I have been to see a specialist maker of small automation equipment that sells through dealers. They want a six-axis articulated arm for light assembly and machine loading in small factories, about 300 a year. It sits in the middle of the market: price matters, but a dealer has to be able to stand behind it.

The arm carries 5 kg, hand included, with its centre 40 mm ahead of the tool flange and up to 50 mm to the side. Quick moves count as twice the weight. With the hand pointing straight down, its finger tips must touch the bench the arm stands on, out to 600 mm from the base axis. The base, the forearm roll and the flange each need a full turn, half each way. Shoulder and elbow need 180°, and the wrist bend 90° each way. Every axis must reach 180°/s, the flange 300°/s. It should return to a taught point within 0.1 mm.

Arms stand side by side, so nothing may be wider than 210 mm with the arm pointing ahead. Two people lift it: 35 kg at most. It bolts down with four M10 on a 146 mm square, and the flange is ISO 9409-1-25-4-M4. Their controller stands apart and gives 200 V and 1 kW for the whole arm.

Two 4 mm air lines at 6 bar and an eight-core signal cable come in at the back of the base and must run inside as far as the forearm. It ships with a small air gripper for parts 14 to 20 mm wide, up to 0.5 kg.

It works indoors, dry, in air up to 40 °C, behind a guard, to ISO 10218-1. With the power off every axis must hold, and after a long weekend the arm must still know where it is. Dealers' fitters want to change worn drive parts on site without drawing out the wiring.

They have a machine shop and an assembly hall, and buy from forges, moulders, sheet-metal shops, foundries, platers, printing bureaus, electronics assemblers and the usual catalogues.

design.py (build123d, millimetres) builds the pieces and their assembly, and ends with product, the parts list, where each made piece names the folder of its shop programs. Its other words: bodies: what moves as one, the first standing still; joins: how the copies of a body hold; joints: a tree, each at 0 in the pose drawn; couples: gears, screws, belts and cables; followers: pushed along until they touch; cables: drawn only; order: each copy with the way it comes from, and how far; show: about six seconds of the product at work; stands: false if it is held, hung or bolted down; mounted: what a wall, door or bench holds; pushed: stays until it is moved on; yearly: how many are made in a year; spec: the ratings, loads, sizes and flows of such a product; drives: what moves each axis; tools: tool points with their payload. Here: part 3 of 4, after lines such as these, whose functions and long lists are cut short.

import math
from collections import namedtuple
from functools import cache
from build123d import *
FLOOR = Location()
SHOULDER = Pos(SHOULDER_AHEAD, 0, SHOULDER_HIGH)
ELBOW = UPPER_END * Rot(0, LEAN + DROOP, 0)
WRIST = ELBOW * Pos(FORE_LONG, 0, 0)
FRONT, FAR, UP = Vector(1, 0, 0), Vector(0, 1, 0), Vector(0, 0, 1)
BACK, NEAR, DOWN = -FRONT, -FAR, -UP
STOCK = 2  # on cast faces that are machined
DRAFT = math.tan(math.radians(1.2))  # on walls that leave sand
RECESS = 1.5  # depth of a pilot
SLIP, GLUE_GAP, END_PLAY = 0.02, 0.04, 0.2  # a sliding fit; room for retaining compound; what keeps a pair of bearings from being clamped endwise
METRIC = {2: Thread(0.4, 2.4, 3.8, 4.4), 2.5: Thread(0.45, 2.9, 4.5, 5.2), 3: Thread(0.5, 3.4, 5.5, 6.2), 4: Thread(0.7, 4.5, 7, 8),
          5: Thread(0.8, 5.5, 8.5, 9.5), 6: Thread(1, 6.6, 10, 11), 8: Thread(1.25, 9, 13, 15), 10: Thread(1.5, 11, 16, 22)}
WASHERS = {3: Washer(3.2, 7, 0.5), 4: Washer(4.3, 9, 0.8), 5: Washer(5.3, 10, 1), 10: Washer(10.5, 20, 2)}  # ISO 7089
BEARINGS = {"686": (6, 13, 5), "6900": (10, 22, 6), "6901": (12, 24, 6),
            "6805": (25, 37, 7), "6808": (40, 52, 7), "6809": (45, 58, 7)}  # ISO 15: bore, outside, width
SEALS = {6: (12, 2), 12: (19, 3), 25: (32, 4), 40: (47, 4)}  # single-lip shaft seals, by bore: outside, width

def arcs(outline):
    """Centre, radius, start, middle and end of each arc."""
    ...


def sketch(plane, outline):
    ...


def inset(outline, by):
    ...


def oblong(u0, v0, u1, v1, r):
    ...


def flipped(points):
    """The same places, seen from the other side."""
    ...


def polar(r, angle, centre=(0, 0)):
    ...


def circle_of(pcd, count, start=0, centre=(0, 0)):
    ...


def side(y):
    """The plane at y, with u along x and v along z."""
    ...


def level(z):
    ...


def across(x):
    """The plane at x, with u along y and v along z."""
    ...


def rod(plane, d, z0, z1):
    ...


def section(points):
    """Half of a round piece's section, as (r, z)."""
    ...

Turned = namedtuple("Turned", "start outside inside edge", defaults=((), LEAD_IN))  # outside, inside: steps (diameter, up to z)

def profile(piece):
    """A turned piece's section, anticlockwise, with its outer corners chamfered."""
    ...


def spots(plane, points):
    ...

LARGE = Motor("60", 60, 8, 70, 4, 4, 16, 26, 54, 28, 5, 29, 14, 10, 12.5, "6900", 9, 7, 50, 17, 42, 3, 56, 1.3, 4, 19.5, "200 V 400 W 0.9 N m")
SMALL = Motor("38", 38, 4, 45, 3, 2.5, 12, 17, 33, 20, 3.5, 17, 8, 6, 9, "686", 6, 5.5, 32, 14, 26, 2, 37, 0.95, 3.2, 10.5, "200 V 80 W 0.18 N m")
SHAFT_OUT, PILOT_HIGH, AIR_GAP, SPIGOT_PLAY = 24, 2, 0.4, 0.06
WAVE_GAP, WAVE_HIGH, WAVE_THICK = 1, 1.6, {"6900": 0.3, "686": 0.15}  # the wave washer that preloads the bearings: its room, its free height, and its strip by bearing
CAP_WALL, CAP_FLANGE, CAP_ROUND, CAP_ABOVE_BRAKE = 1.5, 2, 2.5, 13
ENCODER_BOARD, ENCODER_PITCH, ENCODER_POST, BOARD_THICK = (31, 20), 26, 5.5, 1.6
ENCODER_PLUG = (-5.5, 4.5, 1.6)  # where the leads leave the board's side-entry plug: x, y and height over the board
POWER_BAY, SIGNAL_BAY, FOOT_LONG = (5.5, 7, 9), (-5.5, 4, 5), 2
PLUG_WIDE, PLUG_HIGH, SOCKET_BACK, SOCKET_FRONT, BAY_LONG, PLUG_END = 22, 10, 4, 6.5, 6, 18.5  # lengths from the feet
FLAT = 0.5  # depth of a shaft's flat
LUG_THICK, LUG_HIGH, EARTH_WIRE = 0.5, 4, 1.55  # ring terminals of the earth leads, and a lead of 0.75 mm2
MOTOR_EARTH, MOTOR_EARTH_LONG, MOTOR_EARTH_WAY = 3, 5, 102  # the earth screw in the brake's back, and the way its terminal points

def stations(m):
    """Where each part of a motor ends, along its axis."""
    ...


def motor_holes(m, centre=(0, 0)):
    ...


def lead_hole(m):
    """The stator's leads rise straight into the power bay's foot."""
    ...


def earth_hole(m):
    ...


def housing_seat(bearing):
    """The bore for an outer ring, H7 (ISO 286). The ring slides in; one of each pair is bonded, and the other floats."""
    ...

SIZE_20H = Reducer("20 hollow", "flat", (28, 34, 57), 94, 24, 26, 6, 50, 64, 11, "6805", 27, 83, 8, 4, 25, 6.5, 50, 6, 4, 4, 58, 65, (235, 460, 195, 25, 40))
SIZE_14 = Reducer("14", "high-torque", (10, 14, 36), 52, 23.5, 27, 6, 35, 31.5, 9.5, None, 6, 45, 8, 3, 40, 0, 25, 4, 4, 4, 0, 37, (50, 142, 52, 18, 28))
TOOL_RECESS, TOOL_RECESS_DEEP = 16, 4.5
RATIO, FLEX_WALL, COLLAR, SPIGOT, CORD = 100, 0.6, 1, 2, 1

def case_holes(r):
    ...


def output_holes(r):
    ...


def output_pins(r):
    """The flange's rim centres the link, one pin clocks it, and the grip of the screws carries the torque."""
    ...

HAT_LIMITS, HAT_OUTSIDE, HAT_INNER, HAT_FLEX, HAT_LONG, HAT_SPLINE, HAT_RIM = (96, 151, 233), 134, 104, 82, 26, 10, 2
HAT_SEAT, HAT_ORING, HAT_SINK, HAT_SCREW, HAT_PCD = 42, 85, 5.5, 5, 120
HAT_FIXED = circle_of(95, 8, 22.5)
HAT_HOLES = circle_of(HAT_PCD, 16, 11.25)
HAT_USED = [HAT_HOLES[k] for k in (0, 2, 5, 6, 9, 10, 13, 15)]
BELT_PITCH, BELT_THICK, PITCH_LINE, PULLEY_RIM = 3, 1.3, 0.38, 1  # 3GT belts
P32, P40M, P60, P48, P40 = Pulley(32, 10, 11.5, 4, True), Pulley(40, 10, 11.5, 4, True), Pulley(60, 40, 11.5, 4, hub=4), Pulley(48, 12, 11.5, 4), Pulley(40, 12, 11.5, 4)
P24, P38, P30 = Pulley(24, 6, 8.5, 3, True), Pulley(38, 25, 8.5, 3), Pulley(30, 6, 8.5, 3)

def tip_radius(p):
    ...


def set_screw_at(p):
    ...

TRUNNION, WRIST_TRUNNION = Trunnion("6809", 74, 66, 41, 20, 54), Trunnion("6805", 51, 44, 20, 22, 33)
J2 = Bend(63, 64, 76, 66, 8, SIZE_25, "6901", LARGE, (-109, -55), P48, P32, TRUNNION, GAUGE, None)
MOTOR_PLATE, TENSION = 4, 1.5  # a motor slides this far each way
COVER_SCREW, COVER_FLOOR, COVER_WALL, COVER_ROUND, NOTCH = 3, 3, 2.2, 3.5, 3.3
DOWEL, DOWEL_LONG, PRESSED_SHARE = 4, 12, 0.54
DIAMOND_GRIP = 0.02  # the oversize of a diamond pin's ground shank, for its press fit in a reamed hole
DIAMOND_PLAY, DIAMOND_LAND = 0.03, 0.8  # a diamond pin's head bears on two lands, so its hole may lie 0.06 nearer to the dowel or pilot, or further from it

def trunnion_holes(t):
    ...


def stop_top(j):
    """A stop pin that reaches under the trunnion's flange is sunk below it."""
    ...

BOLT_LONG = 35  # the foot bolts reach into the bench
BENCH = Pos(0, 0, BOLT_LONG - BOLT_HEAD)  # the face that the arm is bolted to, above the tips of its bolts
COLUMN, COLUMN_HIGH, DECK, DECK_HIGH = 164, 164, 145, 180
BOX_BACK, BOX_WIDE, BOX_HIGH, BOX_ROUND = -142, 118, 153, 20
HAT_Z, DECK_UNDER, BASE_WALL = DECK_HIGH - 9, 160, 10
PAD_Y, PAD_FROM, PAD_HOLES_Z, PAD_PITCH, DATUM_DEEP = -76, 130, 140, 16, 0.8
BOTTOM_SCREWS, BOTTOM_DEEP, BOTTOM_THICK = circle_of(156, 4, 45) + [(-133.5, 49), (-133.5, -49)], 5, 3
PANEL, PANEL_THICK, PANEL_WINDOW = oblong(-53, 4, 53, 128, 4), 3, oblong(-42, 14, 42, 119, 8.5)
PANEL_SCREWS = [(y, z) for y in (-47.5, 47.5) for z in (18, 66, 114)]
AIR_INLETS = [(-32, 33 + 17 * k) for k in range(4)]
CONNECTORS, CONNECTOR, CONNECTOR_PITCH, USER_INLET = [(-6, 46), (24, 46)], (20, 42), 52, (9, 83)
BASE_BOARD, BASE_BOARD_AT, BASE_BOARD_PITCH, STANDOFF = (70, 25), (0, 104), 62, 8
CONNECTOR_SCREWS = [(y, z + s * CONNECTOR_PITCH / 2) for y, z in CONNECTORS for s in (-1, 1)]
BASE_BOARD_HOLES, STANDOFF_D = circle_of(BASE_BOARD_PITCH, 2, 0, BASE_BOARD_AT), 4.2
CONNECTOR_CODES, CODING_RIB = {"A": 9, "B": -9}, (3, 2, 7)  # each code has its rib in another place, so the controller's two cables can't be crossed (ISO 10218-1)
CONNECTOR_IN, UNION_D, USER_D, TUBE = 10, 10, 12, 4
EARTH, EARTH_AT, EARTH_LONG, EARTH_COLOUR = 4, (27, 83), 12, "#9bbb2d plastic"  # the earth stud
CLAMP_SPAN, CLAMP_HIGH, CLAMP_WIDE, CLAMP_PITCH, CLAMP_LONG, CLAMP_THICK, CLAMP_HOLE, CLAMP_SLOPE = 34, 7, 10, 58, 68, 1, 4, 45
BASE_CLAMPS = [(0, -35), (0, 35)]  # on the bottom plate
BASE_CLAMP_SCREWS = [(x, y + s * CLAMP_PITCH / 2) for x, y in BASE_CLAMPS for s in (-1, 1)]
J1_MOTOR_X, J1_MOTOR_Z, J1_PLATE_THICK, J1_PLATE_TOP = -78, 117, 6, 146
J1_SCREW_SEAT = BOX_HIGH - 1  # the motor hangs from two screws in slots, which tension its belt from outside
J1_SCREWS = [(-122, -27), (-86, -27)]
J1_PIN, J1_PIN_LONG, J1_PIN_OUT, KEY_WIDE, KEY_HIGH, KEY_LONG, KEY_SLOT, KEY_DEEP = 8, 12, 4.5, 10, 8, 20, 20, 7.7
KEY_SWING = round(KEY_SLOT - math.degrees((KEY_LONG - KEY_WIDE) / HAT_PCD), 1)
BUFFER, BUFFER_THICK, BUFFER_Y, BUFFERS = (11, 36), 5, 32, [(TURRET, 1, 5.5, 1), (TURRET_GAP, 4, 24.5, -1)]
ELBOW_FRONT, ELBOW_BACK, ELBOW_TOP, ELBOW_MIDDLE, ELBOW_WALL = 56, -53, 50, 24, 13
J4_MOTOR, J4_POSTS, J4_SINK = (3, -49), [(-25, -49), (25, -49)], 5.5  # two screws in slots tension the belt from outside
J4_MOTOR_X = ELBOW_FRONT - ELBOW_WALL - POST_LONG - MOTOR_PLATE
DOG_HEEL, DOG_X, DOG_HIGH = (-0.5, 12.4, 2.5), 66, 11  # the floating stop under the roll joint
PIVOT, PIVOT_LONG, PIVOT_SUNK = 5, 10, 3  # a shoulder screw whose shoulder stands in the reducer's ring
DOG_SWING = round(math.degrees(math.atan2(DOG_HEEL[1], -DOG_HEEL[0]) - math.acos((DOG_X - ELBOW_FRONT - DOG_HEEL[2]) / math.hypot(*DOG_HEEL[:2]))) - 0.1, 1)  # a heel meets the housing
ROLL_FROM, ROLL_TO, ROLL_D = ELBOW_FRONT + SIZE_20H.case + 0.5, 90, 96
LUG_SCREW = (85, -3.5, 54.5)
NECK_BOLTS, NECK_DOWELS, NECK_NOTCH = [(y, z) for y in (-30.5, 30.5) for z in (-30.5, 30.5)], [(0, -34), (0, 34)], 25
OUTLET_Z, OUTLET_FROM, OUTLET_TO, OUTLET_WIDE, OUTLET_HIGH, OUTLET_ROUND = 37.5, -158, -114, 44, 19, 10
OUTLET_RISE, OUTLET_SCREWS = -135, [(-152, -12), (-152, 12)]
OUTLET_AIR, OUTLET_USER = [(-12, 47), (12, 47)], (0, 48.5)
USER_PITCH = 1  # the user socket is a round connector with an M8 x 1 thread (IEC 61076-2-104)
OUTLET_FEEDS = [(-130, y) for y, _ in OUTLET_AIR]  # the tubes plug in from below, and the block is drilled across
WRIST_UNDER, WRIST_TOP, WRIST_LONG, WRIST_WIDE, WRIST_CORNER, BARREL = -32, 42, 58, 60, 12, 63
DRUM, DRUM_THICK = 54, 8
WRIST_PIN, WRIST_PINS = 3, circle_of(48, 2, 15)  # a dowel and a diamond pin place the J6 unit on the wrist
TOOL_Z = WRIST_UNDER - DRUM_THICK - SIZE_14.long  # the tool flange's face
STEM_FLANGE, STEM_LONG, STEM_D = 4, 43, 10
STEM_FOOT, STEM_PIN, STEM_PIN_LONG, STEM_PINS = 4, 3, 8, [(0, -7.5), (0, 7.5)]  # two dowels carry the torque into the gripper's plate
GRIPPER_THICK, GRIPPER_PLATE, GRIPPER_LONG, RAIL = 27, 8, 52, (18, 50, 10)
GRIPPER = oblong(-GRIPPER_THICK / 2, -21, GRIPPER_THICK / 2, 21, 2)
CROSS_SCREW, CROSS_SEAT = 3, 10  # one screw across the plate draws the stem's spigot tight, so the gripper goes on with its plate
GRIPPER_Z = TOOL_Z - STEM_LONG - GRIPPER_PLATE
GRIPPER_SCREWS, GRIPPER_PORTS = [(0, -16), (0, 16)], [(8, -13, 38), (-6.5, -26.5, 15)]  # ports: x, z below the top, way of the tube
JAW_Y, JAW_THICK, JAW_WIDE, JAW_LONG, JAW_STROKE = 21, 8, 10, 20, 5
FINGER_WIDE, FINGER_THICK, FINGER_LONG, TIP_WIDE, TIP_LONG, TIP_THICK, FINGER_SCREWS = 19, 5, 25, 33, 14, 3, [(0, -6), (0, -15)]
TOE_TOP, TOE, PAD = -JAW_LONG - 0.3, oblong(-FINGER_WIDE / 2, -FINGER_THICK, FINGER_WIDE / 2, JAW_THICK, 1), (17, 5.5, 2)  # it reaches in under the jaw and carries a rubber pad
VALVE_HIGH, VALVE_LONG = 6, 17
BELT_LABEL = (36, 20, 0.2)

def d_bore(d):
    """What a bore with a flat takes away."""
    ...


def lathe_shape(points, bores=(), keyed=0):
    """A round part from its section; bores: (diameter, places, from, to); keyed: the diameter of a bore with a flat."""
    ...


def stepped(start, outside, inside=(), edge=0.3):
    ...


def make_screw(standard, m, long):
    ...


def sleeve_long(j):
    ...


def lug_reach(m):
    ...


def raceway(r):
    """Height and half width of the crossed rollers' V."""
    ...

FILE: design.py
def spline_section(flex, outside, high, oring, spigot=0):
    a, b = oring / 2 - 0.2, oring / 2 + CORD + 0.2
    start = [(flex / 2 + 0.1, -SPIGOT), (spigot / 2 - 0.3, -SPIGOT), (spigot / 2, 0.3 - SPIGOT), (spigot / 2, 0)] if spigot else [(flex / 2 + 0.1, 0)]
    return start + [(a, 0), (a, 0.8 * CORD), (b, 0.8 * CORD), (b, 0), (outside / 2 - 0.3, 0), (outside / 2, 0.3), (outside / 2, high), (flex / 2 + 0.1, high)]


def make_circular_spline(r):
    return lathe_shape(spline_section(r.flex, r.outside, r.spline, r.oring, r.spigot), [(METRIC[r.screw].clear, case_holes(r), 0, r.spline)])


def make_bearing_ring(r):
    (z, v), bore, room, step = raceway(r), r.flange / 2 + 0.1, max(r.flex, r.flange) / 2 + 1, r.long - r.thick + 0.5
    with BuildPart() as part:
        add(lathe_shape([(room, r.spline), (r.outside / 2, r.spline), (r.outside / 2, r.case), (bore, r.case), (bore, z + v), (bore + v, z), (bore, z - v), (bore, step), (room, step)],
                        [(METRIC[r.screw].clear, case_holes(r), r.spline, r.case)] + [(METRIC[r.screw].sink, case_holes(r), r.case - r.sink, r.case)] * bool(r.sink)))
        if r.spigot:
            pivot = Plane((r.outside / 2 - PIVOT_SUNK, 0, DOG_X - ELBOW_FRONT), z_dir=FRONT)
            add([rod(pivot, PIVOT + SLIP, 0, PIVOT_SUNK + 1), rod(pivot, 4, -8.5, 0)], mode=Mode.SUBTRACT)
    return part.part


def make_output_flange(r):
    (z, v), out, back = raceway(r), r.flange / 2, r.long - r.thick
    rim = [(out, back), (out, z - v), (out + v, z), (out, z + v), (out, r.long - 0.3), (out - 0.3, r.long)]
    if r.pilot:
        middle = [(housing_seat(r.pilot) / 2, r.long), (housing_seat(r.pilot) / 2, back)]
    else:  # the tool flange is closed, and keeps the grease in
        middle = [(TOOL_RECESS / 2, r.long), (TOOL_RECESS / 2, r.long - TOOL_RECESS_DEEP), (0, r.long - TOOL_RECESS_DEEP), (0, back)]
    return lathe_shape(rim + middle, [(r.out_screw, output_holes(r), back + 1, r.long), (r.pin, output_pins(r), r.long - r.pin - 0.5, r.long)])


def make_flexspline(r):
    out, end, hole = r.flex / 2, r.long - r.thick, r.seat / 2 + 1.5
    return lathe_shape([(out - FLEX_WALL, 0.5), (out, 0.5), (out, end), (hole, end), (hole, end - 1.5), (out - FLEX_WALL, end - 1.5)])


def wave_generator(flex, high, seat):
    out, race = flex / 2 - FLEX_WALL - 0.05, flex / 16
    with BuildPart() as part:
        add(lathe_shape([(0, COLLAR), (out - 1 - race, COLLAR), (out - 1 - race, COLLAR + 2), (out - 1, COLLAR + 2), (out - 1, COLLAR), (out, COLLAR), (out, high - 0.5), (0, high - 0.5)], keyed=seat + GLUE_GAP))
        with Locations((0, 0, COLLAR + 0.8)):
            with PolarLocations(out - 1 - race / 2, 17):
                Cylinder(race / 2 - 0.1, 1.2, align=(Align.CENTER, Align.CENTER, Align.MIN))
    return part.part


def make_wave_generator(r):
    return wave_generator(r.flex, r.spline, r.seat)


HAT_RACE = (HAT_SPLINE + HAT_LONG - 2 * HAT_RIM) / 2


def make_hat_spline():
    return lathe_shape(spline_section(HAT_FLEX, HAT_INNER, HAT_SPLINE, HAT_ORING), [(HAT_SCREW, HAT_FIXED, 0, HAT_SPLINE - 0.5)])


def make_hat_inner_ring():
    r, top = HAT_INNER / 2, HAT_LONG - 2 * HAT_RIM
    return lathe_shape([(HAT_FLEX / 2 + 1, HAT_SPLINE), (r, HAT_SPLINE), (r, HAT_RACE - 3), (r + 3, HAT_RACE), (r, HAT_RACE + 3), (r, top), (HAT_FLEX / 2 + 1, top)])


def make_hat_outer_ring():
    r, top = HAT_INNER / 2 + 0.1, HAT_LONG - HAT_RIM
    return lathe_shape([(r, HAT_SPLINE), (HAT_OUTSIDE / 2, HAT_SPLINE), (HAT_OUTSIDE / 2, top), (r, top), (r, HAT_RACE + 3), (r + 3, HAT_RACE), (r, HAT_RACE - 3)],
                       [(METRIC[HAT_SCREW].clear, HAT_HOLES, HAT_SPLINE, top), (METRIC[HAT_SCREW].sink - 0.5, HAT_HOLES, HAT_SPLINE, HAT_SPLINE + HAT_SINK),
                        (J1_PIN, [(HAT_PCD / 2, 0)], HAT_SPLINE, HAT_SPLINE + J1_PIN_LONG - J1_PIN_OUT)])


def make_hat_flexspline():
    r, brim, top = HAT_FLEX / 2, HAT_LONG - HAT_RIM, HAT_LONG + SPIGOT - 0.2
    return lathe_shape([(r - FLEX_WALL, 0.5), (r, 0.5), (r, brim), (HAT_OUTSIDE / 2, brim), (HAT_OUTSIDE / 2, HAT_LONG), (HAT_INNER / 2, HAT_LONG), (HAT_INNER / 2, top), (HAT_INNER / 2 - 2, top),
                        (HAT_INNER / 2 - 2, brim + FLEX_WALL), (r - FLEX_WALL, brim + FLEX_WALL)], [(METRIC[HAT_SCREW].clear, HAT_HOLES, brim, HAT_LONG)])


def make_pulley(p):
    r, rim = tip_radius(p), PULLEY_RIM * p.flanged
    with BuildPart() as pulley:
        with BuildSketch(level(rim)):
            Circle(r)
            with PolarLocations(r - 0.25, p.teeth):
                Circle(0.9, mode=Mode.SUBTRACT)
        extrude(amount=p.wide - 2 * rim)
        if p.flanged:
            add([rod(Plane.XY, 2 * r + 2.6, z, z + rim) for z in (0, p.wide - rim)])
        if p.hub:
            add(rod(Plane.XY, round(2 * r) - 3, p.wide, p.wide + p.hub))
        add(d_bore(p.bore + GLUE_GAP), mode=Mode.SUBTRACT)
        add(rod(Plane((0, 0, set_screw_at(p)), z_dir=FRONT), p.screw, 0, r + 1), mode=Mode.SUBTRACT)
    return pulley.part


def belt_line(wheel, pinion, apart):
    return [(0, 0, tip_radius(wheel) + 0.02), (apart, 0, tip_radius(pinion) + 0.02)]


def belt_name(wheel, pinion, apart):
    long = 2 * apart + (wheel.teeth + pinion.teeth) * BELT_PITCH / 2 + (tip_radius(wheel) - tip_radius(pinion)) ** 2 / apart
    return f"toothed belt 3GT, {round(long / BELT_PITCH)} teeth, {wheel.wide - 2 * PULLEY_RIM - 0.5:g} wide"


def make_belt(wheel, pinion, apart):
    with BuildPart() as belt:
        with BuildSketch(level(PULLEY_RIM + 0.25)):
            add(sketch(Plane.XY, inset(belt_line(wheel, pinion, apart), -BELT_THICK)))
            add(sketch(Plane.XY, belt_line(wheel, pinion, apart)), mode=Mode.SUBTRACT)
        extrude(amount=wheel.wide - 2 * PULLEY_RIM - 0.5)
    return belt.part


def make_connector(code):
    wide, high = CONNECTOR
    with BuildPart() as part:
        extrude(sketch(level(-CONNECTOR_IN), oblong(-wide / 2, -high / 2, wide / 2, high / 2, 2)), CONNECTOR_IN + 11, dir=UP)
        extrude(sketch(Plane.XY, oblong(-wide / 2 - 2, -CONNECTOR_PITCH / 2 - 4, wide / 2 + 2, CONNECTOR_PITCH / 2 + 4, 3)), 2, dir=UP)
        extrude(sketch(level(4), inset(oblong(-wide / 2, -high / 2, wide / 2, high / 2, 2), 1.5)), 7, dir=UP, mode=Mode.SUBTRACT)
        with Locations((wide / 2, CONNECTOR_CODES[code], 4)):
            Box(*CODING_RIB, align=(Align.MAX, Align.CENTER, Align.MIN))
        with Locations((0, 0, 7)):
            with GridLocations(5, 4.5, 3, 8):
                Cylinder(0.8, 6)
        with Locations([(0, y, 2) for y in (-CONNECTOR_PITCH / 2, CONNECTOR_PITCH / 2)]):
            Hole(METRIC[3].clear / 2, 2)
    return part.part


def hexagon_fitting(thread, thread_long, across_flats, high, nose, bore):
    """A thread below z = 0, a hexagon above it, and a round nose (diameter, up to z)."""
    with BuildPart() as part:
        with BuildSketch():
            RegularPolygon(across_flats / 2, 6, major_radius=False)
        extrude(amount=high)
        add([rod(Plane.XY, thread, -thread_long, 0), rod(Plane.XY, nose[0], high, nose[1])])
        add(rod(Plane.XY, bore, -thread_long, nose[1]), mode=Mode.SUBTRACT)
    return part.part


def make_panel_nut(d):
    with BuildPart() as nut:
        with BuildSketch():
            RegularPolygon(d / 2 + 1.5, 6, major_radius=False)
            Circle(d / 2, mode=Mode.SUBTRACT)
        extrude(amount=3)
    return nut.part


def make_flow_valve():
    with BuildPart() as valve:
        revolve(section(profile(Turned(-4, [(5, 0), (9, 11), (5.5, 14)], edge=0.4))), Axis.Z)
        add(rod(Plane((0, 0, VALVE_HIGH), z_dir=FRONT), 8, 0, VALVE_LONG))
    return valve.part


def make_gripper_body():
    wide, long, high = RAIL
    with BuildPart() as body:
        extrude(sketch(level(-GRIPPER_LONG), GRIPPER), GRIPPER_LONG, dir=UP)
        with Locations((0, 0, -GRIPPER_LONG - high / 2)):
            Box(wide, long, high)
        with Locations([(0, y, -GRIPPER_LONG / 2) for y in (-21, 21)]):
            Box(4, 3, GRIPPER_LONG, mode=Mode.SUBTRACT)
        with Locations([(0, y, -GRIPPER_LONG + 6) for y in (-19, 19)]):
            Box(9, 5, 12, mode=Mode.SUBTRACT)
        for y in (-1, 1):
            with Locations((0, y * (JAW_Y - (JAW_THICK + JAW_STROKE) / 2), -GRIPPER_LONG - high)):
                Box(JAW_WIDE + 0.1, JAW_THICK + JAW_STROKE, 6, mode=Mode.SUBTRACT)
                with Locations((0, 0, 5)):
                    Box(JAW_WIDE + 4.1, JAW_THICK + JAW_STROKE, 4.1, mode=Mode.SUBTRACT)
        add([rod(Plane((*p, 0)), 5, -10, 0) for p in GRIPPER_SCREWS], mode=Mode.SUBTRACT)
        add([rod(Plane((x, -21, z), z_dir=NEAR), 5, -6, 0) for x, z, _ in GRIPPER_PORTS], mode=Mode.SUBTRACT)
    return body.part


def make_gripper_lever_cover():
    with BuildPart() as flap:
        with Locations((0, -18.5, -GRIPPER_LONG + 6)):
            Box(9, 4, 12)
    return flap.part


def make_gripper_jaw():
    with BuildPart() as jaw:
        with Locations((0, JAW_THICK / 2, 1.5 - JAW_LONG / 2)):
            Box(JAW_WIDE, JAW_THICK, JAW_LONG + 3)
        with Locations((0, JAW_THICK / 2, 5)):
            Box(JAW_WIDE + 4, JAW_THICK, 4)
        add([rod(Plane((x, 0, z), z_dir=FAR), 4, 0, JAW_THICK) for x, z in FINGER_SCREWS], mode=Mode.SUBTRACT)
    return jaw.part


def make_pivot_screw():
    return stepped(-7, [(4, 0), (PIVOT, PIVOT_LONG), (9, PIVOT_LONG + 4)])


def make_foot_bolt():
    return make_screw("ISO4762", 10, BOLT_LONG)

# ---------------------------------------------------------------- Where each copy sits, on which body, and in which order it goes on
PLACES, BODIES, BOUGHT, JOINS, JOINTS, COUPLES, DRIVES, CABLES = {}, {"base": []}, {}, [], [], [], [], []


def on(frame, at, way, along=None):
    return frame * Plane(at, x_dir=along, z_dir=way).location


def point(frame, at):
    return [round(v, 3) for v in (BENCH * frame * Pos(at)).position]

def heading(frame, way):
    return [round(v, 6) for v in ((frame * Pos(way)).position - frame.position).normalized()]


def put(piece, body, where):
    PLACES.setdefault(piece, []).append(where)
    BODIES.setdefault(body, []).append(f"{piece}-{len(PLACES[piece])}")
    return BODIES[body][-1]


def buy(piece, body, where, name, **facts):
    BOUGHT[piece] = {"bought": name, **facts}
    return put(piece, body, where)


def step(copies, frame=None, way=None, travel=150):
    copies = [copies] if isinstance(copies, str) else copies
    return {"put": copies, "from": heading(frame, way), "travel": travel} if way else {"put": copies}


def by_path(copy, frame, *moves):
    """A step whose way out is several straight moves."""
    return {"put": [copy], "path": [list(Vector(heading(frame, way)) * far) for way, far in moves]}


def group(name, steps, frame, way, travel=200):
    return [{"group": name, "steps": steps}, step("@" + name, frame, way, travel)]


def threads(plane, places, m, depth, male=False, fine=0):
    return [{"male": male, "d": m, "pitch": fine or (METRIC[m].pitch if m < 10 else 1), "from": list(p), "to": list(p - plane.z_dir * depth)} for p in spots(plane, places)]


def screws(body, frame, places, way, m, long, standard="ISO4762", travel=150):
    piece = f"{dict(ISO4762='Cap', ISO7380='Button', ISO4026='Set')[standard]} screw M{m}x{long}"
    bright = {"finish": "zinc steel"} if standard == "ISO7380" or long == 16 else {}
    return step([buy(piece, body, on(frame, p, way), f"{standard} M{m}x{long}", **bright) for p in places], frame, way, travel)


def washers(body, frame, places, m):
    return step([buy(f"Washer M{m}", body, frame * Pos(p), f"ISO7089 M{m}") for p in places], frame, UP, 30)


def from_both_sides(steps, frame, axis, lift):
    """The near half of a step's copies and the far half, each brought in from its own side and then along the axis."""
    copies = steps["put"]
    near = [c for c in copies if PLACES[c.rpartition("-")[0]][int(c.rpartition("-")[2]) - 1].position.Y < 0]
    return [{"put": half, "path": [list(Vector(heading(frame, axis)) * lift), list(way * 120)]} for half, way in ((near, NEAR), ([c for c in copies if c not in near], FAR))]


def dowel(body, where, holder, d, long, hardened=False):
    name, facts = (f"hardened dowel pin ISO 8734 A, {d} m6 x {long}", {"material": "bearing steel 100Cr6", "finish": "steel"}) if hardened else (f"ISO2338 {d}x{long}", {})
    pin = buy(f"Dowel {d}x{long}", body, where, name, **facts)
    JOINS.append([pin, holder, "press"])  # m6, drawn at its nominal size
    return pin


def dowels(body, frame, places, way, holder, d=DOWEL, long=DOWEL_LONG):
    return step([dowel(body, on(frame, p - way * long * PRESSED_SHARE, way), holder, d, long) for p in places], frame, way, 40)


def diamond_pin(body, frame, place, centre, way, holder, d, long):
    """It clocks a piece about the dowel or pilot at centre."""
    pin = buy(f"Diamond pin {d}x{long}", body, on(frame, place - way * long * PRESSED_SHARE, way, place - centre),
              f"diamond locating pin {d} x {long}, hardened and ground, shank {d + DIAMOND_GRIP:g}, head {d - DIAMOND_PLAY:g}", material="tool steel O1", finish="steel")
    JOINS.append([pin, holder, "press"])
    return step(pin, frame, way, 40)


def locating_pins(body, frame, places, way, holder, d=DOWEL, long=DOWEL_LONG):
    """A round dowel at the first place and a diamond pin at the second."""
    return [dowels(body, frame, places[:1], way, holder, d, long), diamond_pin(body, frame, places[1], places[0], way, holder, d, long)]


def pinned(link, body, output, r):
    """A link takes its pin on the bench, so that no press bears on the reducer."""
    face = level(r.long)
    return [step(link), diamond_pin(body, output, *spots(face, output_pins(r)), face.origin, DOWN, link, r.pin, 2 * r.pin)]


def bearing(size, where, inner_body, outer_body, shaft, housing=None):
    """Its inner ring is pressed onto the shaft; its outer ring is bonded in the housing, or floats."""
    bore, outside, wide = BEARINGS[size]
    name = f"sealed ball bearing {size}-2RS C3, {bore} x {outside} x {wide}"
    rings = [buy(f"Bearing {size} {ring} ring", body, where, name, finish="steel", material="bearing steel 100Cr6") for ring, body in (("inner", inner_body), ("outer", outer_body))]
    JOINS.extend([[rings[0], shaft, "press"]] + [[rings[1], housing, "glue"]] * bool(housing))
    return rings


def oil_seal(body, where, bore, housing):
    """A seal whose open side lies on z = 0 of where."""
    outside, wide = SEALS[bore]
    seal = buy(f"Oil seal {bore}x{outside}", body, where * Pos(0, 0, -wide), f"oil seal {bore} x {outside} x {wide}, NBR", material="rubber NBR", finish="black rubber")
    JOINS.append([seal, housing, "press"])  # sold 0.2 over its size and drawn as fitted
    return seal


def panel_nut(d, body, where):
    return buy(f"Panel nut M{d}", body, where, f"panel nut M{d} x 1", grams=2, finish="nickel", threads=threads(level(3), [(0, 0)], d, 3))


def ring_terminal(m, body, where):
    return buy(f"Ring terminal M{m}", body, where, f"ring terminal M{m}, bent 90 degrees", material="copper", finish="nickel")


def o_ring(body, frame, bore):
    return buy(f"O-ring {bore}x{CORD}", body, frame * Pos(0, 0, 0.4 * CORD), f"ORING {bore}x{CORD}")


def hinge(name, parent, child, frame, way, limits=None):
    JOINTS.append({"name": name, "type": "hinge", "on": parent, "moves": child, "at": point(frame, (0, 0, 0)), "axis": heading(frame, way), **({"range": limits} if limits else {})})


def route(body, frame, corners, r):
    """Points and directions of a cable through these corners, each rounded with the radius r."""
    corners, found = [Vector(p) for p in corners], []
    ways = [(b - a).normalized() for a, b in zip(corners, corners[1:])]
    for corner, come, go in zip(corners[1:], ways, ways[1:]):
        reach = r * math.tan(math.radians(come.get_angle(go)) / 2)
        found += [(corner - come * reach, come), (corner + (go - come).normalized() * (math.hypot(r, reach) - r), come + go), (corner + go * reach, go)] if reach > 1 else [(corner, come + go)]
    found = [(corners[0], ways[0]), *found, (corners[-1], ways[-1])]
    return [[body, point(frame, p), heading(frame, way)] for k, (p, way) in enumerate(found) if not k or (p - found[k - 1][0]).length > 0.3]


def cable(d, finish, *runs):
    CABLES.append({"d": d, "finish": finish, "through": [p for run in runs for p in run]})


Servo = namedtuple("Servo", "steps shaft stator rotor plug plug_step")


def servo(axis, m, body, frame):
    """One motor, built on the bench; its cable leaves along -y of the motor's own axes."""
    z, n, turning, wide = stations(m), m.name, f"{axis} motor", BEARINGS[m.bearing][2]
    large, back, end = m is LARGE, frame * Pos(0, 0, z.shield) * Rot(180, 0, 0), on(frame, (0, m.socket_y, z.cap), DOWN, FRONT)
    housing, shield, shaft = put(f"Motor housing {n}", body, frame), put(f"End shield {n}", body, frame), put(f"Motor shaft {n}", turning, frame)
    motor, brake = f"frameless servo motor {m.stator} x {m.stack}, {m.rating}, end turns potted", f"spring-applied brake {m.brake} with square hub, 24 V {7 if large else 4} W, {1.3 if large else 0.3} N m"
    stator = buy(f"Stator {n}", body, frame, motor, grams=400 if large else 100, finish="copper")
    rotor = buy(f"Rotor {n}", turning, frame, motor, grams=105 if large else 26, finish="dark grey paint")
    front = bearing(m.bearing, frame * Pos(0, 0, -m.wall), turning, body, shaft, housing)
    rear = bearing(m.bearing, frame * Pos(0, 0, z.housing + RECESS - wide), turning, body, shaft)
    washer = buy(f"Wave washer {m.bearing}", body, frame * Pos(0, 0, z.housing + RECESS - wide - WAVE_GAP / 2), f"bearing preload wave washer for {m.bearing}, {WAVE_THICK[m.bearing]} thick, {WAVE_HIGH} high when free", material="spring steel", finish="blackened steel", flexible=True)
    lug_frame = on(frame, (*earth_hole(m), z.brake), DOWN, polar(1, MOTOR_EARTH_WAY))
    lug, brake_back = ring_terminal(MOTOR_EARTH, body, lug_frame), Plane((0, 0, z.brake), x_dir=FRONT, z_dir=DOWN)
    holes = threads(brake_back.offset(ENCODER_POST), circle_of(ENCODER_PITCH, 2), 2, ENCODER_POST + 1) + threads(brake_back, flipped([earth_hole(m)]), MOTOR_EARTH, MOTOR_EARTH_LONG + 1)
    field = buy(f"Brake body {n}", body, frame, brake, grams=200 if large else 65, finish="zinc steel", threads=holes)
    hub = buy(f"Brake hub {n}", turning, frame, brake, grams=4 if large else 2.5, finish="steel")
    disc = buy(f"Brake disc {n}", turning, frame, brake, grams=8 if large else 3, finish="brown plastic")
    magnet = buy("Encoder magnet", turning, frame * Pos(0, 0, z.brake - 3), "MAGNET 6x2.5")  # magnetised across its diameter
    board, cap = put("Encoder board", body, on(frame, (0, 0, z.board), DOWN, FRONT)), put(f"Motor cap {n}", body, back)
    poles = "power bay of 6 poles at 3 mm pitch, 300 V 10 A, and a separate screened signal bay of 5 poles, 30 V 1 A"
    socket = buy("Motor socket", body, end, f"keyed servo socket, {poles}", grams=5, finish="black plastic")
    plug = buy("Motor plug", body, end, f"keyed servo plug with latch and cable clamp, {poles}", grams=6, finish="black plastic")
    bush = buy(f"Lead bush {n}", body, frame * Pos(*lead_hole(m), z.shield), f"insulating bush {m.bush:g} x {m.shield + RECESS:g}", material="PA6", finish="white plastic")
    JOINS.extend([[stator, housing, "glue"], [rotor, shaft, "glue"], [magnet, shaft, "glue"], [hub, shaft, "glue"], [bush, shield, "glue"], [socket, cap, "glue"]])
    JOINS.append([plug, socket, "snap"])
    hinge(turning, body, turning, frame, UP)
    (x, y), foot, ribbon = lead_hole(m), z.cap + FOOT_LONG, z.board - BOARD_THICK - ENCODER_PLUG[2]
    for colour, lead in zip(("red", "white", "black"), circle_of(1.16 * m.lead, 3, 90, (x, y))):
        cable(m.lead, f"{colour} plastic", route(body, frame, [(*lead, z.stack_back - m.ends), (*lead, foot)], 0))
    for shift in (-1.3, -0.3):
        cable(SMALL.lead, "yellow plastic", route(body, frame, [(x - 2.6, y + shift, z.brake), (x - 2.2, y + shift, foot)], 0))
    cable(EARTH_WIRE, EARTH_COLOUR, route(body, frame, [(*polar(lug_reach(MOTOR_EARTH), MOTOR_EARTH_WAY, earth_hole(m)), z.brake - LUG_HIGH), (x + 2.5, m.socket_y + 0.5, foot)], 0))
    cable(RIBBON, "grey plastic", route(body, frame, [(*ENCODER_PLUG[:2], ribbon), (SIGNAL_BAY[0], m.socket_y, ribbon), (SIGNAL_BAY[0], m.socket_y, foot)], BEND * RIBBON))
    steps = [step(housing), step(front, frame, DOWN), step(stator, frame, DOWN),
             *group(f"{axis} rotor", [step(shaft), step(rotor, frame, DOWN), step(rear, frame, DOWN)], frame, DOWN),
             *group(f"{axis} end shield", [step(shield), step(bush, frame, UP), step(washer, frame, UP)], frame, DOWN),
             screws(body, frame, spots(level(z.shield), motor_holes(m)[::2]), DOWN, m.tie, m.tie_long),
             step([field, hub, disc], frame, DOWN), screws(body, frame, spots(level(z.brake), circle_of(m.brake_pcd, 2, 135)), DOWN, m.brake_screw, 25 if large else 20),
             step(lug, frame, DOWN), screws(body, frame, [(*earth_hole(m), z.brake - LUG_THICK)], DOWN, MOTOR_EARTH, MOTOR_EARTH_LONG),
             step(magnet, frame, DOWN), step(board, frame, DOWN), screws(body, frame, spots(level(z.board - BOARD_THICK), circle_of(ENCODER_PITCH, 2)), DOWN, 2, 6),
             *group(f"{axis} motor cap", [step(cap), step(socket, frame, DOWN)], frame, DOWN),
             screws(body, frame, spots(level(z.shield - CAP_FLANGE), motor_holes(m)[1::2]), DOWN, m.tie, m.tie_long)]
    return Servo(steps, shaft, stator, rotor, plug, by_path(plug, frame, (NEAR, BAY_LONG + 1), (DOWN, 60)))


def mounted(axis, motor, m, body, frame, thick, slotted=False):
    """A motor screwed to its plate, with washers where the plate has slots."""
    steps, seat = group(f"{axis} servo", motor.steps, frame, DOWN), level(thick)
    if slotted:
        steps.append(washers(body, frame, spots(seat, motor_holes(m)), m.screw))
        seat = seat.offset(WASHERS[m.screw].thick)
    return [*steps, screws(body, frame, spots(seat, motor_holes(m)), UP, m.screw, 12)]


def pulley(p, body, where, shaft):
    """A pulley, and the step that puts in its set screw."""
    radial, long = Plane((tip_radius(p), 0, set_screw_at(p)), z_dir=FRONT), 2 * p.screw - 2
    name = buy(f"Pulley {p.teeth}x{p.bore}", body, where, f"timing pulley 3GT, {p.teeth} teeth, D-bore {p.bore}", material="steel C45", finish="blackened steel", threads=threads(radial, [(0, 0)], p.screw, tip_radius(p) - p.bore / 2 + FLAT))
    JOINS.append([name, shaft, "glue"])
    return name, screws(body, where, [(p.bore / 2 - FLAT + long, 0, set_screw_at(p))], FRONT, p.screw, long, "ISO4026", 25)


def belt_drive(axis, body, wheel, pinion, shaft_frame, motor_frame, shaft, motor):
    """Both pulleys and their belt; each pulley's frame has the flat's way as x and the motor shaft's way as z."""
    motor_end = motor_frame * Pos(0, 0, SHAFT_OUT - pinion.wide)
    big, small = pulley(wheel, f"{axis} input", shaft_frame, shaft), pulley(pinion, f"{axis} motor", motor_end, motor.shaft)
    toward = motor_end.position - shaft_frame.position
    belt = buy(f"{axis} belt", body, on(FLOOR, shaft_frame.position, heading(shaft_frame, UP), toward), belt_name(wheel, pinion, toward.length), material="rubber CR", finish="black rubber")
    COUPLES.append({"follows": f"{axis} motor", "drive": f"{axis} input", "between": [small[0], big[0]], "belt": belt})
    return big, small, {"put": [belt], "in_place": "wound"}  # an endless belt, laid round the motor's pulley and slid onto the other


def reducer_name(size, kind, limits):
    return f"strain wave reducer size {size}, {RATIO}:1, {kind} type with crossed roller bearing, {limits[0]} N m rated, {limits[1]} average, {limits[2]} peak"


def cup_reducer(axis, r, frame, parent, child, turning):
    name, n = reducer_name(r.name, f"{r.kind} cup", r.limits), r.name
    finish = "blackened steel" if r in (SIZE_14, SIZE_20H) else "steel"
    pivot = {"threads": threads(Plane((r.outside / 2 - PIVOT_SUNK, 0, DOG_X - ELBOW_FRONT), z_dir=FRONT), [(0, 0)], 4, 8.5)} if r.spigot else {}
    parts = [buy(f"Circular spline {n}", parent, frame, name, grams=r.grams[0], finish=finish),
             buy(f"Output bearing ring {n}", parent, frame, name, grams=r.grams[1], finish=finish, **pivot),
             buy(f"Output flange {n}", child, frame, name, grams=r.grams[2], finish="steel", threads=threads(level(r.long), output_holes(r), r.out_screw, r.thick - 1)),
             buy(f"Flexspline {n}", child, frame, name, grams=r.grams[3], finish="steel"),
             buy(f"Wave generator {n}", turning, frame, name, grams=r.grams[4], finish="steel")]
    COUPLES.append({"follows": turning, "drive": axis, "ratio": -RATIO, "between": [parts[4], parts[3]], "unit": True})
    return parts


def drive(axis, motor, rated, peak, speed):
    DRIVES.append({"joint": axis, "by": [motor.stator, motor.rotor], "rated": rated, "peak": peak, "speed": speed, "brake": True})


def covers(piece, body, frame, y, angle, holes):
    """A blue cover on each side."""
    along = Vector(polar(1, angle)[0], 0, polar(1, angle)[1])
    return [s for way in (NEAR, FAR) for s in (step(put(piece, body, on(frame, way * y, way, along)), frame, way), screws(body, frame, spots(side(way.Y * (y + COVER_FLOOR)), holes), way, COVER_SCREW, 8))]


def cap(piece, body, where, holes):
    return [step(put(piece, body, where), where, UP), screws(body, where, spots(level(COVER_FLOOR), [p[:2] for p in holes]), UP, COVER_SCREW, 8)]


def belt_label(holder, body, at, way=UP):
    """A label on the first copy of a cover, at a place in the cover's own axes."""
    where = on(PLACES[holder][0], at, way, FRONT)
    label = buy("Belt label", body, where, f"printed polyester label {BELT_LABEL[0]} x {BELT_LABEL[1]}: prop the link before loosening its belt or motor", grams=0.2, finish="yellow plastic")
    JOINS.append([label, f"{holder}-1", "glue"])
    return step(label, where, UP, 20)


def cable_clamp(body, frame, y, at, angle):
    where = on(frame, side(y).from_local_coords(polar(at, angle)), FAR, Vector(polar(1, angle)[0], 0, polar(1, angle)[1]))
    return [step(put("Cable clamp", body, where), where, UP), screws(body, where, [(0, v, CLAMP_THICK) for v in (-CLAMP_PITCH / 2, CLAMP_PITCH / 2)], UP, 3, 6, "ISO7380")]


def stop_pin(j, body, frame, fork):
    place, s = side(stop_top(j)).from_local_coords(polar(j.stop.at, j.stop.angle)), j.stop
    pin = dowel(body, on(frame, place, NEAR), fork, s.d, s.long, hardened=True)
    sleeve = buy(f"Stop sleeve {s.d}x{s.sleeve}", body, on(frame, place + NEAR * s.long, FAR), f"urethane sleeve {s.d} x {s.sleeve} x {sleeve_long(j):g}, 95 Shore A", material="rubber PU", finish="amber plastic")
    JOINS.append([sleeve, pin, "glue"])
    return [step(pin, frame, FAR, 40), step(sleeve, frame, NEAR, 40)]


def shoulder_buffer(outline, k, distance, free):
    start, end = Vector(arcs(outline)[k][4]), Vector(arcs(outline)[k + 1][2])
    run = (end - start).normalized()
    out = Vector(run.Y, -run.X)
    at = start + run * distance + out * (J2.inner - BUFFER_Y) * DRAFT
    where = on(SHOULDER, (at.X, BUFFER_Y * free, at.Y), Vector(out.X, DRAFT * free, out.Y) * free, (run.X, 0, run.Y))
    pad = buy("Shoulder buffer", "turret", where, f"urethane pad {BUFFER[0]} x {BUFFER[1]} x {BUFFER_THICK}, 95 Shore A", material="rubber PU", finish="#e9ebe8 plastic")
    JOINS.append([pad, "Turret-1", "glue"])
    return step(pad, where, UP, 20)


def bending_joint(axis, j, parent, child, frame, child_frame, fork, link, plate_piece, plate_screws, m, plate_dowels, limits, flats):
    """Side plate with motor, belt and reducer; the carried link; and the hollow trunnion opposite."""
    r, t, turning, (bore, _, wide) = j.reducer, j.trunnion, f"{axis} input", BEARINGS[j.bearing]
    seat, motor_frame = on(frame, (0, -j.seat, 0), FAR, flats), on(frame, (j.motor_at[0], -j.inner, j.motor_at[1]), NEAR, flats)
    hinge(axis, parent, child, frame, FAR, limits)
    hinge(turning, parent, turning, frame, FAR)
    plate, shaft = put(plate_piece, parent, frame), put(f"{axis} input shaft", turning, seat)
    parts = cup_reducer(axis, r, seat, parent, child, turning)
    output = on(child_frame, (0, -j.seat, 0), FAR, FRONT)
    PLACES[f"Output flange {r.name}"][-1] = output
    outer = bearing(j.bearing, seat * Pos(0, 0, -wide), turning, parent, shaft, plate)
    pilot = bearing(r.pilot, seat * Pos(0, 0, r.long - BEARINGS[r.pilot][2] - END_PLAY), turning, child, shaft)
    JOINS.append([parts[4], shaft, "glue"])
    motor = servo(axis, j.motor, parent, motor_frame)
    wheel, pinion, belt = belt_drive(axis, parent, j.wheel, j.pinion, on(frame, (0, j.wheel.wide - j.inner - SHAFT_OUT, 0), NEAR, flats), motor_frame, shaft, motor)
    unit = [step(plate), *group(f"{axis} input", [step(shaft), step(outer, frame, NEAR)], frame, FAR), step(oil_seal(parent, seat * Pos(0, 0, -wide - 0.7), bore, plate), frame, NEAR),
            step(o_ring(parent, seat, r.oring), frame, FAR), step(parts, frame, FAR), screws(parent, seat, spots(level(r.case - r.sink), case_holes(r)), UP, r.screw, r.screw_long),
            step(pilot, frame, FAR), *mounted(axis, motor, j.motor, parent, motor_frame, MOTOR_PLATE + 1, slotted=True), step(wheel[0], frame, NEAR), wheel[1], step(pinion[0], frame, NEAR), pinion[1], belt]
    large, far = t is TRUNNION, on(frame, (0, j.outer, 0), NEAR, FRONT)
    pin = put("Trunnion" if large else "Wrist trunnion", parent, far)
    support = bearing(t.bearing, on(frame, (0, j.child, 0), NEAR), parent, child, pin)  # the outer ring slides in the link: the reducer's bearing sets the joint endwise
    bush = buy("Large cable bush" if large else "Cable bush", parent, far, f"slit snap bush {t.bore} x {t.long}", material="PA6", finish="black plastic")
    JOINS.append([bush, pin, "snap"])
    stops = stop_pin(j, parent, frame, fork) if j.stop else [shoulder_buffer(*place) for place in BUFFERS]
    return motor, [*locating_pins(parent, frame, spots(side(-j.inner), plate_dowels), NEAR, fork), *stops, *group(f"{axis} link", pinned(link, child, output, r), frame, NEAR)], [
        *group(f"{axis} drive", unit, frame, NEAR), screws(parent, frame, spots(side(m + 0.5 - j.outer), plate_screws), NEAR, m, 16),
        screws(child, child_frame, spots(side(r.long - j.seat + j.web), output_holes(r)), FAR, r.out_screw, 2 * round((j.web + 1.5 * r.out_screw) / 2)),
        *group(f"{axis} trunnion", [step(pin), step(support, frame, NEAR)], frame, FAR),
        screws(parent, frame, spots(side(j.outer), trunnion_holes(t)), FAR, 3, 8, "ISO7380"), step(bush, frame, FAR, 40), motor.plug_step]


def base_joint(base, turret):
    """Shaft, reducer and both bearings are joined on the bench, and then slide into the turret and the base."""
    hat, name, flats = Pos(0, 0, HAT_Z), reducer_name(32, "flat hollow hat", HAT_LIMITS), Rot(0, 0, -90)
    hinge("J1", "base", "turret", FLOOR, UP, [-180, 180])
    hinge("J1 input", "base", "J1 input", FLOOR, UP)
    hinge("stop key", "base", "stop key", Pos(0, 0, DECK_HIGH), UP, [-KEY_SWING, KEY_SWING])
    parts = [buy("Circular spline 32", "base", hat, name, grams=240, finish="steel", threads=threads(Plane.XY.reverse(), flipped(HAT_FIXED), HAT_SCREW, HAT_SPLINE - 0.5)),
             buy("Output bearing inner ring 32", "base", hat, name, grams=300, finish="steel"), buy("Output bearing outer ring 32", "turret", hat, name, grams=520, finish="steel"),
             buy("Flexspline 32", "turret", hat, name, grams=150, finish="steel"), buy("Wave generator 32", "J1 input", hat * flats, name, grams=210, finish="steel")]
    COUPLES.append({"follows": "J1 input", "drive": "J1", "ratio": -RATIO, "between": [parts[4], parts[3]], "unit": True})
    shaft, sleeve = put("J1 input shaft", "J1 input", hat * flats), put("J1 cable sleeve", "turret", hat * Pos(0, 0, HAT_LONG + SPIGOT + 9))
    lower = bearing("6808", hat * Pos(0, 0, -7), "J1 input", "base", shaft, base)
    upper = bearing("6808", hat * Pos(0, 0, HAT_LONG + SPIGOT), "J1 input", "turret", shaft)
    JOINS.extend([[parts[4], shaft, "glue"], [sleeve, turret, "glue"]])
    pin = dowel("turret", hat * Pos(HAT_PCD / 2, 0, HAT_SPLINE - J1_PIN_OUT), parts[2], J1_PIN, J1_PIN_LONG)
    key = buy("Stop key", "stop key", Pos(0.1 - HAT_PCD / 2, 0, DECK_HIGH - KEY_DEEP), f"parallel key DIN 6885 A {KEY_WIDE} x {KEY_HIGH} x {KEY_LONG}", material="steel C45", finish="steel")
    frame = Pos(J1_MOTOR_X, 0, J1_MOTOR_Z) * flats
    motor = servo("J1", LARGE, "base", frame)
    wheel, pinion, belt = belt_drive("J1", "base", P60, P40M, Pos(0, 0, J1_MOTOR_Z + SHAFT_OUT - P60.wide) * flats, frame, shaft, motor)
    cartridge = [step(shaft), step(lower, FLOOR, DOWN), step(parts, FLOOR, UP), step(upper, FLOOR, UP)]
    head = [step(turret), step(sleeve, FLOOR, DOWN), *group("J1 reducer", cartridge, FLOOR, DOWN), screws("turret", hat, spots(level(HAT_SPLINE + HAT_SINK), HAT_USED), DOWN, HAT_SCREW, 20),
            step(pin, FLOOR, DOWN, 40)]  # the turret backs the ring while its stop pin is pressed in
    unit = [step(put("Base motor plate", "base", FLOOR)), *mounted("J1", motor, LARGE, "base", frame, J1_PLATE_THICK), step(pinion[0], FLOOR, UP), pinion[1]]
    return motor, [
        step(base), step(oil_seal("base", hat * Pos(0, 0, -7), 40, base), FLOOR, UP), step(o_ring("base", hat, HAT_ORING), FLOOR, UP), step(key, FLOOR, UP, 30),
        *group("turret with J1 reducer", head, FLOOR, UP), screws("base", FLOOR, spots(level(DECK_UNDER + STOCK), HAT_FIXED), DOWN, HAT_SCREW, 16, travel=200),
        step(wheel[0], FLOOR, DOWN, 200), wheel[1], screws("base", FLOOR, [(0, PAD_Y, PAD_HOLES_Z)], NEAR, 5, 5, "ISO4026", 25), *group("J1 drive", unit, FLOOR, DOWN),
        washers("base", FLOOR, spots(level(J1_SCREW_SEAT), J1_SCREWS), 5),
        screws("base", FLOOR, spots(level(J1_SCREW_SEAT + WASHERS[5].thick), J1_SCREWS), UP, 5, 16, "ISO7380"), belt, motor.plug_step]


def roll_joint(elbow):
    r, seat = SIZE_20H, on(ELBOW, (ELBOW_FRONT, 0, 0), FRONT, DOWN)
    upright, output = [on(ELBOW, (ELBOW_FRONT, 0, 0), FRONT, way) for way in (UP, FAR)]
    hinge("J4", "elbow", "forearm", ELBOW, FRONT, [-180, 180])
    hinge("J4 input", "elbow", "J4 input", ELBOW, FRONT)
    parts = cup_reducer("J4", r, seat, "elbow", "forearm", "J4 input")
    PLACES[f"Output flange {r.name}"][-1], PLACES[f"Wave generator {r.name}"][-1] = output, upright
    shaft, flange = put("J4 input shaft", "J4 input", upright), put("Roll flange", "forearm", ELBOW)
    sleeve = put("J4 cable sleeve", "forearm", on(ELBOW, (ROLL_TO, 0, 0), FRONT))
    rear = bearing("6805", seat * Pos(0, 0, -SPIGOT - 7), "J4 input", "elbow", shaft, elbow)
    pilot = bearing("6805", seat * Pos(0, 0, r.long - 7 - END_PLAY), "J4 input", "forearm", shaft)
    JOINS.extend([[parts[4], shaft, "glue"], [sleeve, flange, "glue"]])
    frame = on(ELBOW, (J4_MOTOR_X, *J4_MOTOR), FRONT, NEAR)
    motor = servo("J4", SMALL, "elbow", frame)
    wheel, pinion, belt = belt_drive("J4", "elbow", P38, P24, on(ELBOW, (J4_MOTOR_X + SHAFT_OUT - P38.wide, 0, 0), FRONT, UP), frame, shaft, motor)
    posts = [put("Motor post", "elbow", on(ELBOW, (J4_MOTOR_X + MOTOR_PLATE, y, z), FRONT)) for y, z in J4_POSTS]
    unit = [step(put("Elbow motor plate", "elbow", on(ELBOW, (J4_MOTOR_X, 0, 0), FRONT, FAR))), *mounted("J4", motor, SMALL, "elbow", frame, MOTOR_PLATE), step(pinion[0], ELBOW, FRONT), pinion[1], step(posts, ELBOW, FRONT)]
    dog_frame = ELBOW * Pos(DOG_X, 0, -r.outside / 2 - 0.3)
    dog = put("Stop dog", "stop dog", dog_frame)
    pivot = buy("Pivot screw", "elbow", on(ELBOW, (DOG_X, 0, PIVOT_SUNK - r.outside / 2), DOWN), f"shoulder screw {PIVOT} x {PIVOT_LONG}, M4, 12.9", finish="steel", threads=threads(Plane.XY, [(0, 0)], 4, 7, True))
    hinge("stop dog", "elbow", "stop dog", dog_frame, UP, [-DOG_SWING, DOG_SWING])
    return motor, [
        step(oil_seal("elbow", seat * Pos(0, 0, -SPIGOT - 7), 25, elbow), ELBOW, FRONT), by_path(wheel[0], ELBOW, (BACK, 3), (UP, 100)),
        *group("J4 input", [step(shaft), step(rear, ELBOW, BACK)], ELBOW, FRONT), wheel[1],
        *group("J4 drive", unit, ELBOW, BACK), screws("elbow", ELBOW, spots(across(ELBOW_FRONT - J4_SINK), J4_POSTS), FRONT, 4, 35), belt, motor.plug_step,
        step(o_ring("elbow", seat, r.oring), ELBOW, FRONT), step(parts, ELBOW, FRONT), screws("elbow", seat, spots(level(r.case - r.sink), case_holes(r)), UP, r.screw, r.screw_long),
        step(pilot, ELBOW, FRONT), *group("roll flange", pinned(flange, "forearm", output, r) + locating_pins("forearm", ELBOW, spots(across(ROLL_TO), NECK_DOWELS), FRONT, flange), ELBOW, FRONT),
        screws("forearm", ELBOW, spots(across(ROLL_TO), output_holes(r)), FRONT, r.out_screw, 16),
        step(sleeve, ELBOW, FRONT), screws("forearm", ELBOW, [LUG_SCREW], NEAR, 3, 6, "ISO7380"), step(dog, ELBOW, DOWN, 40), step(pivot, ELBOW, DOWN, 40)]


def tool_joint():
    r, frame = SIZE_14, on(WRIST, (0, 0, WRIST_UNDER), DOWN, FRONT)
    seat = frame * Pos(0, 0, DRUM_THICK)
    hinge("J6", "wrist", "tool", frame, UP, [-180, 180])
    motor, plate = servo("J6", SMALL, "wrist", frame), put("Wrist motor plate", "wrist", frame)
    parts = cup_reducer("J6", r, seat, "wrist", "tool", "J6 motor")
    JOINS.append([parts[4], motor.shaft, "glue"])
    holes = spots(level(r.case), case_holes(r))
    unit = [step(plate), *locating_pins("wrist", frame, spots(Plane.XY, flipped(WRIST_PINS)), DOWN, plate, WRIST_PIN, STEM_PIN_LONG),
            step(oil_seal("wrist", seat * Pos(0, 0, -0.5), SMALL.shaft, plate), frame, UP), *group("J6 servo", motor.steps, frame, DOWN),
            step(o_ring("wrist", seat, r.oring), frame, UP), step(parts, frame, UP), screws("wrist", seat, holes[1::2], UP, r.screw, r.screw_long)]
    return motor, [*group("J6 drive", unit, frame, UP), screws("wrist", seat, holes[::2], UP, r.screw, r.screw_long), motor.plug_step]


def gripper():
    r, flange, top = SIZE_14, on(WRIST, (0, 0, TOOL_Z), DOWN, FRONT), WRIST * Pos(0, 0, GRIPPER_Z)
    name, rail = "parallel gripper with double-acting pneumatic cylinder, bore 20, stroke 10, 42 N a jaw at 5 bar, 7 bar at most", -GRIPPER_LONG - RAIL[2]
    ports = [t for x, z, _ in GRIPPER_PORTS for t in threads(side(-21), [(x, z)], 5, 6)]
    body = buy("Gripper body", "tool", top, name, grams=190, finish="aluminium", threads=threads(Plane.XY, GRIPPER_SCREWS, 5, 10) + ports)
    jaws, fingers, flaps = [], [], []
    for which, turn in (("near", 0), ("far", 180)):
        where = top * Rot(0, 0, turn) * Pos(0, -JAW_Y, rail)
        jaws.append(buy("Gripper jaw", f"{which} jaw", where, name, grams=20, finish="steel", threads=threads(side(0), FINGER_SCREWS, 4, JAW_THICK)))
        flaps.append(buy("Gripper lever cover", "tool", top * Rot(0, 0, turn), name, grams=1, finish="black plastic"))
        JOINS.append([flaps[-1], body, "glue"])  # clipped in by the gripper's maker
        finger = put("Finger", f"{which} jaw", where)
        pad = buy("Finger pad", f"{which} jaw", on(where, (0, JAW_THICK, TOE_TOP - PAD[1] / 2), FAR, FRONT), f"rubber pad {PAD[0]} x {PAD[1]} x {PAD[2]}, NBR", material="rubber NBR", finish="grey rubber")
        JOINS.append([pad, finger, "glue"])
        fingers += [*group(f"{which} finger", [step(finger), step(pad, where, FAR, 20)], where, NEAR, 40), screws(f"{which} jaw", where, spots(side(-FINGER_THICK), FINGER_SCREWS), NEAR, 4, 12, "ISO7380")]
        JOINTS.append({"name": f"{which} jaw", "type": "slide", "on": "tool", "moves": f"{which} jaw", "at": point(where, (0, 0, 0)), "axis": heading(where, FAR), "range": [0, JAW_STROKE]})
        DRIVES.append({"joint": f"{which} jaw", "by": [body, jaws[-1]], "rated": 42, "peak": 50, "speed": 100})  # at 5 and 6 bar; one piston works both jaws
    valves = [buy("Flow valve", "tool", valve_frame(port), "elbow flow control valve M5 for 4 mm tube", grams=8, finish="white plastic", threads=threads(Plane.XY, [(0, 0)], 5, 4, True)) for port in GRIPPER_PORTS]
    stem, plate = put("Tool stem", "tool", flange), put("Gripper plate", "tool", top)
    hand = [step([body, *jaws, *flaps]), *fingers, step(valves, top, NEAR, 40),
            *group("gripper plate", [step(plate), dowels("tool", top, spots(level(GRIPPER_PLATE), STEM_PINS), UP, plate, STEM_PIN, STEM_PIN_LONG)], top, UP),
            screws("tool", top, spots(level(GRIPPER_PLATE), GRIPPER_SCREWS), UP, 5, 16, "ISO7380")]
    return [*group("stem", pinned(stem, "tool", flange * Pos(0, 0, -r.long), r), flange, UP),
            screws("tool", flange, spots(level(STEM_FLANGE), output_holes(r)), UP, r.out_screw, 10, "ISO7380", 20),
            *group("gripper", hand, top, DOWN), screws("tool", top, [(-CROSS_SEAT, 0, GRIPPER_PLATE / 2)], BACK, CROSS_SCREW, 12)]


def valve_frame(port):
    x, z, angle = port
    return on(WRIST, (x, -21, GRIPPER_Z + z), NEAR, Vector(polar(1, angle)[0], 0, polar(1, angle)[1]))


def rear_panel():
    inner = on(FLOOR, (BOX_BACK - PANEL_THICK, 0, 0), FRONT, FAR)
    panel, outer = put("Rear panel", "base", inner), across(BOX_BACK - PANEL_THICK)
    posts = [buy("Standoff", "base", on(FLOOR, p, FRONT), f"STANDOFF M3x{STANDOFF}") for p in spots(outer, BASE_BOARD_HOLES)]
    posts.append(buy("Earth stud", "base", on(FLOOR, outer.from_local_coords(EARTH_AT), FRONT), f"STUD M{EARTH}x{EARTH_LONG}"))
    JOINS.extend([post, panel, "press"] for post in posts)  # self-clinching
    plugs = [buy(piece, "base", on(FLOOR, p, BACK, FAR), f"keyed panel connector, code {code}, 24 poles and earth, 250 V 10 A", grams=45, finish="dark grey plastic")
             for piece, code, p in zip(("Controller connector", "Controller connector B"), CONNECTOR_CODES, spots(outer, CONNECTORS))]
    steps = [step(panel), step(posts, FLOOR, BACK, 30), step(plugs, FLOOR, BACK, 40), screws("base", FLOOR, spots(outer.offset(-2), CONNECTOR_SCREWS), BACK, 3, 5)]
    for piece, name, d, places in (("Air inlet", "bulkhead push-in union for 4 mm tube, M10 x 1", UNION_D, AIR_INLETS), ("User connector", "round panel connector, 8 poles, M12 x 1", USER_D, [USER_INLET])):
        steps += [step([buy(piece, "base", on(FLOOR, p, BACK), name, grams=14, finish="nickel", threads=threads(Plane.XY, [(0, 0)], d, CONNECTOR_IN, True)) for p in spots(outer, places)], FLOOR, BACK, 40),
                  step([panel_nut(d, "base", on(FLOOR, p, FRONT)) for p in spots(across(BOX_BACK), places)], FLOOR, FRONT, 30)]
    blanks = [buy("Blanking plug", "base", on(FLOOR, p, FRONT), "blanking plug for 4 mm push-in fittings", material="PA6", finish="white plastic") for p in spots(outer.offset(CONNECTOR_IN), AIR_INLETS[2:])]
    JOINS.extend([blank, f"Air inlet-{k + 3}", "press"] for k, blank in enumerate(blanks))  # gripped by the union's collet
    stud = on(FLOOR, (BOX_BACK, *EARTH_AT), FRONT, FAR)
    steps += [step(blanks, FLOOR, FRONT, 30), step(ring_terminal(EARTH, "base", stud), FLOOR, FRONT, 30), step(buy("Earth nut", "base", stud * Pos(0, 0, LUG_THICK), f"ISO10511 M{EARTH}"), FLOOR, FRONT, 30)]
    board = outer.offset(STANDOFF)
    steps += [step(put("Battery board", "base", on(FLOOR, board.from_local_coords(BASE_BOARD_AT), FRONT, FAR)), FLOOR, FRONT, 30), screws("base", FLOOR, spots(board.offset(BOARD_THICK), BASE_BOARD_HOLES), FRONT, 3, 8)]
    return [*group("rear panel", steps, FLOOR, BACK), screws("base", FLOOR, spots(outer, PANEL_SCREWS), BACK, 3, 8, "ISO7380")]


def bottom_plate():
    under = BOTTOM_DEEP - BOTTOM_THICK
    steps = [step(put("Bottom plate", "base", Pos(0, 0, under))), step([put("Cable clamp", "base", Pos(x, y, BOTTOM_DEEP)) for x, y in BASE_CLAMPS], FLOOR, UP),
             screws("base", FLOOR, spots(level(BOTTOM_DEEP + CLAMP_THICK), BASE_CLAMP_SCREWS), UP, 3, 4, "ISO7380"),
             belt_label("Bottom plate", "base", (45, 0, 0), DOWN)]
    return [*group("bottom plate", steps, FLOOR, DOWN), screws("base", FLOOR, spots(level(under), BOTTOM_SCREWS), DOWN, 3, 8, "ISO7380")]


def outlet():
    face = across(OUTLET_TO)
    fittings, feeds = [[buy("Air fitting", "forearm", on(WRIST, p, way), "push-in fitting M5 with gasket, for 4 mm tube", grams=5, finish="brass", threads=threads(Plane.XY, [(0, 0)], 5, 5, True)) for p in places]
                       for places, way in ((spots(face, OUTLET_AIR), FRONT), (spots(level(OUTLET_Z), OUTLET_FEEDS), DOWN))]
    socket = buy("User socket", "forearm", on(WRIST, face.from_local_coords(OUTLET_USER), FRONT), f"round socket, 8 poles, M8 x {USER_PITCH}", grams=3, finish="blackened steel", threads=threads(Plane.XY, [(0, 0)], 8, 5, True, USER_PITCH))
    return [*group("outlet", [step(put("Outlet block", "forearm", WRIST)), step([*fittings, socket], WRIST, FRONT, 30), step(feeds, WRIST, DOWN, 30)], WRIST, UP),
            screws("forearm", WRIST, spots(level(OUTLET_Z + OUTLET_HIGH - 6), OUTLET_SCREWS), UP, 3, 18)]
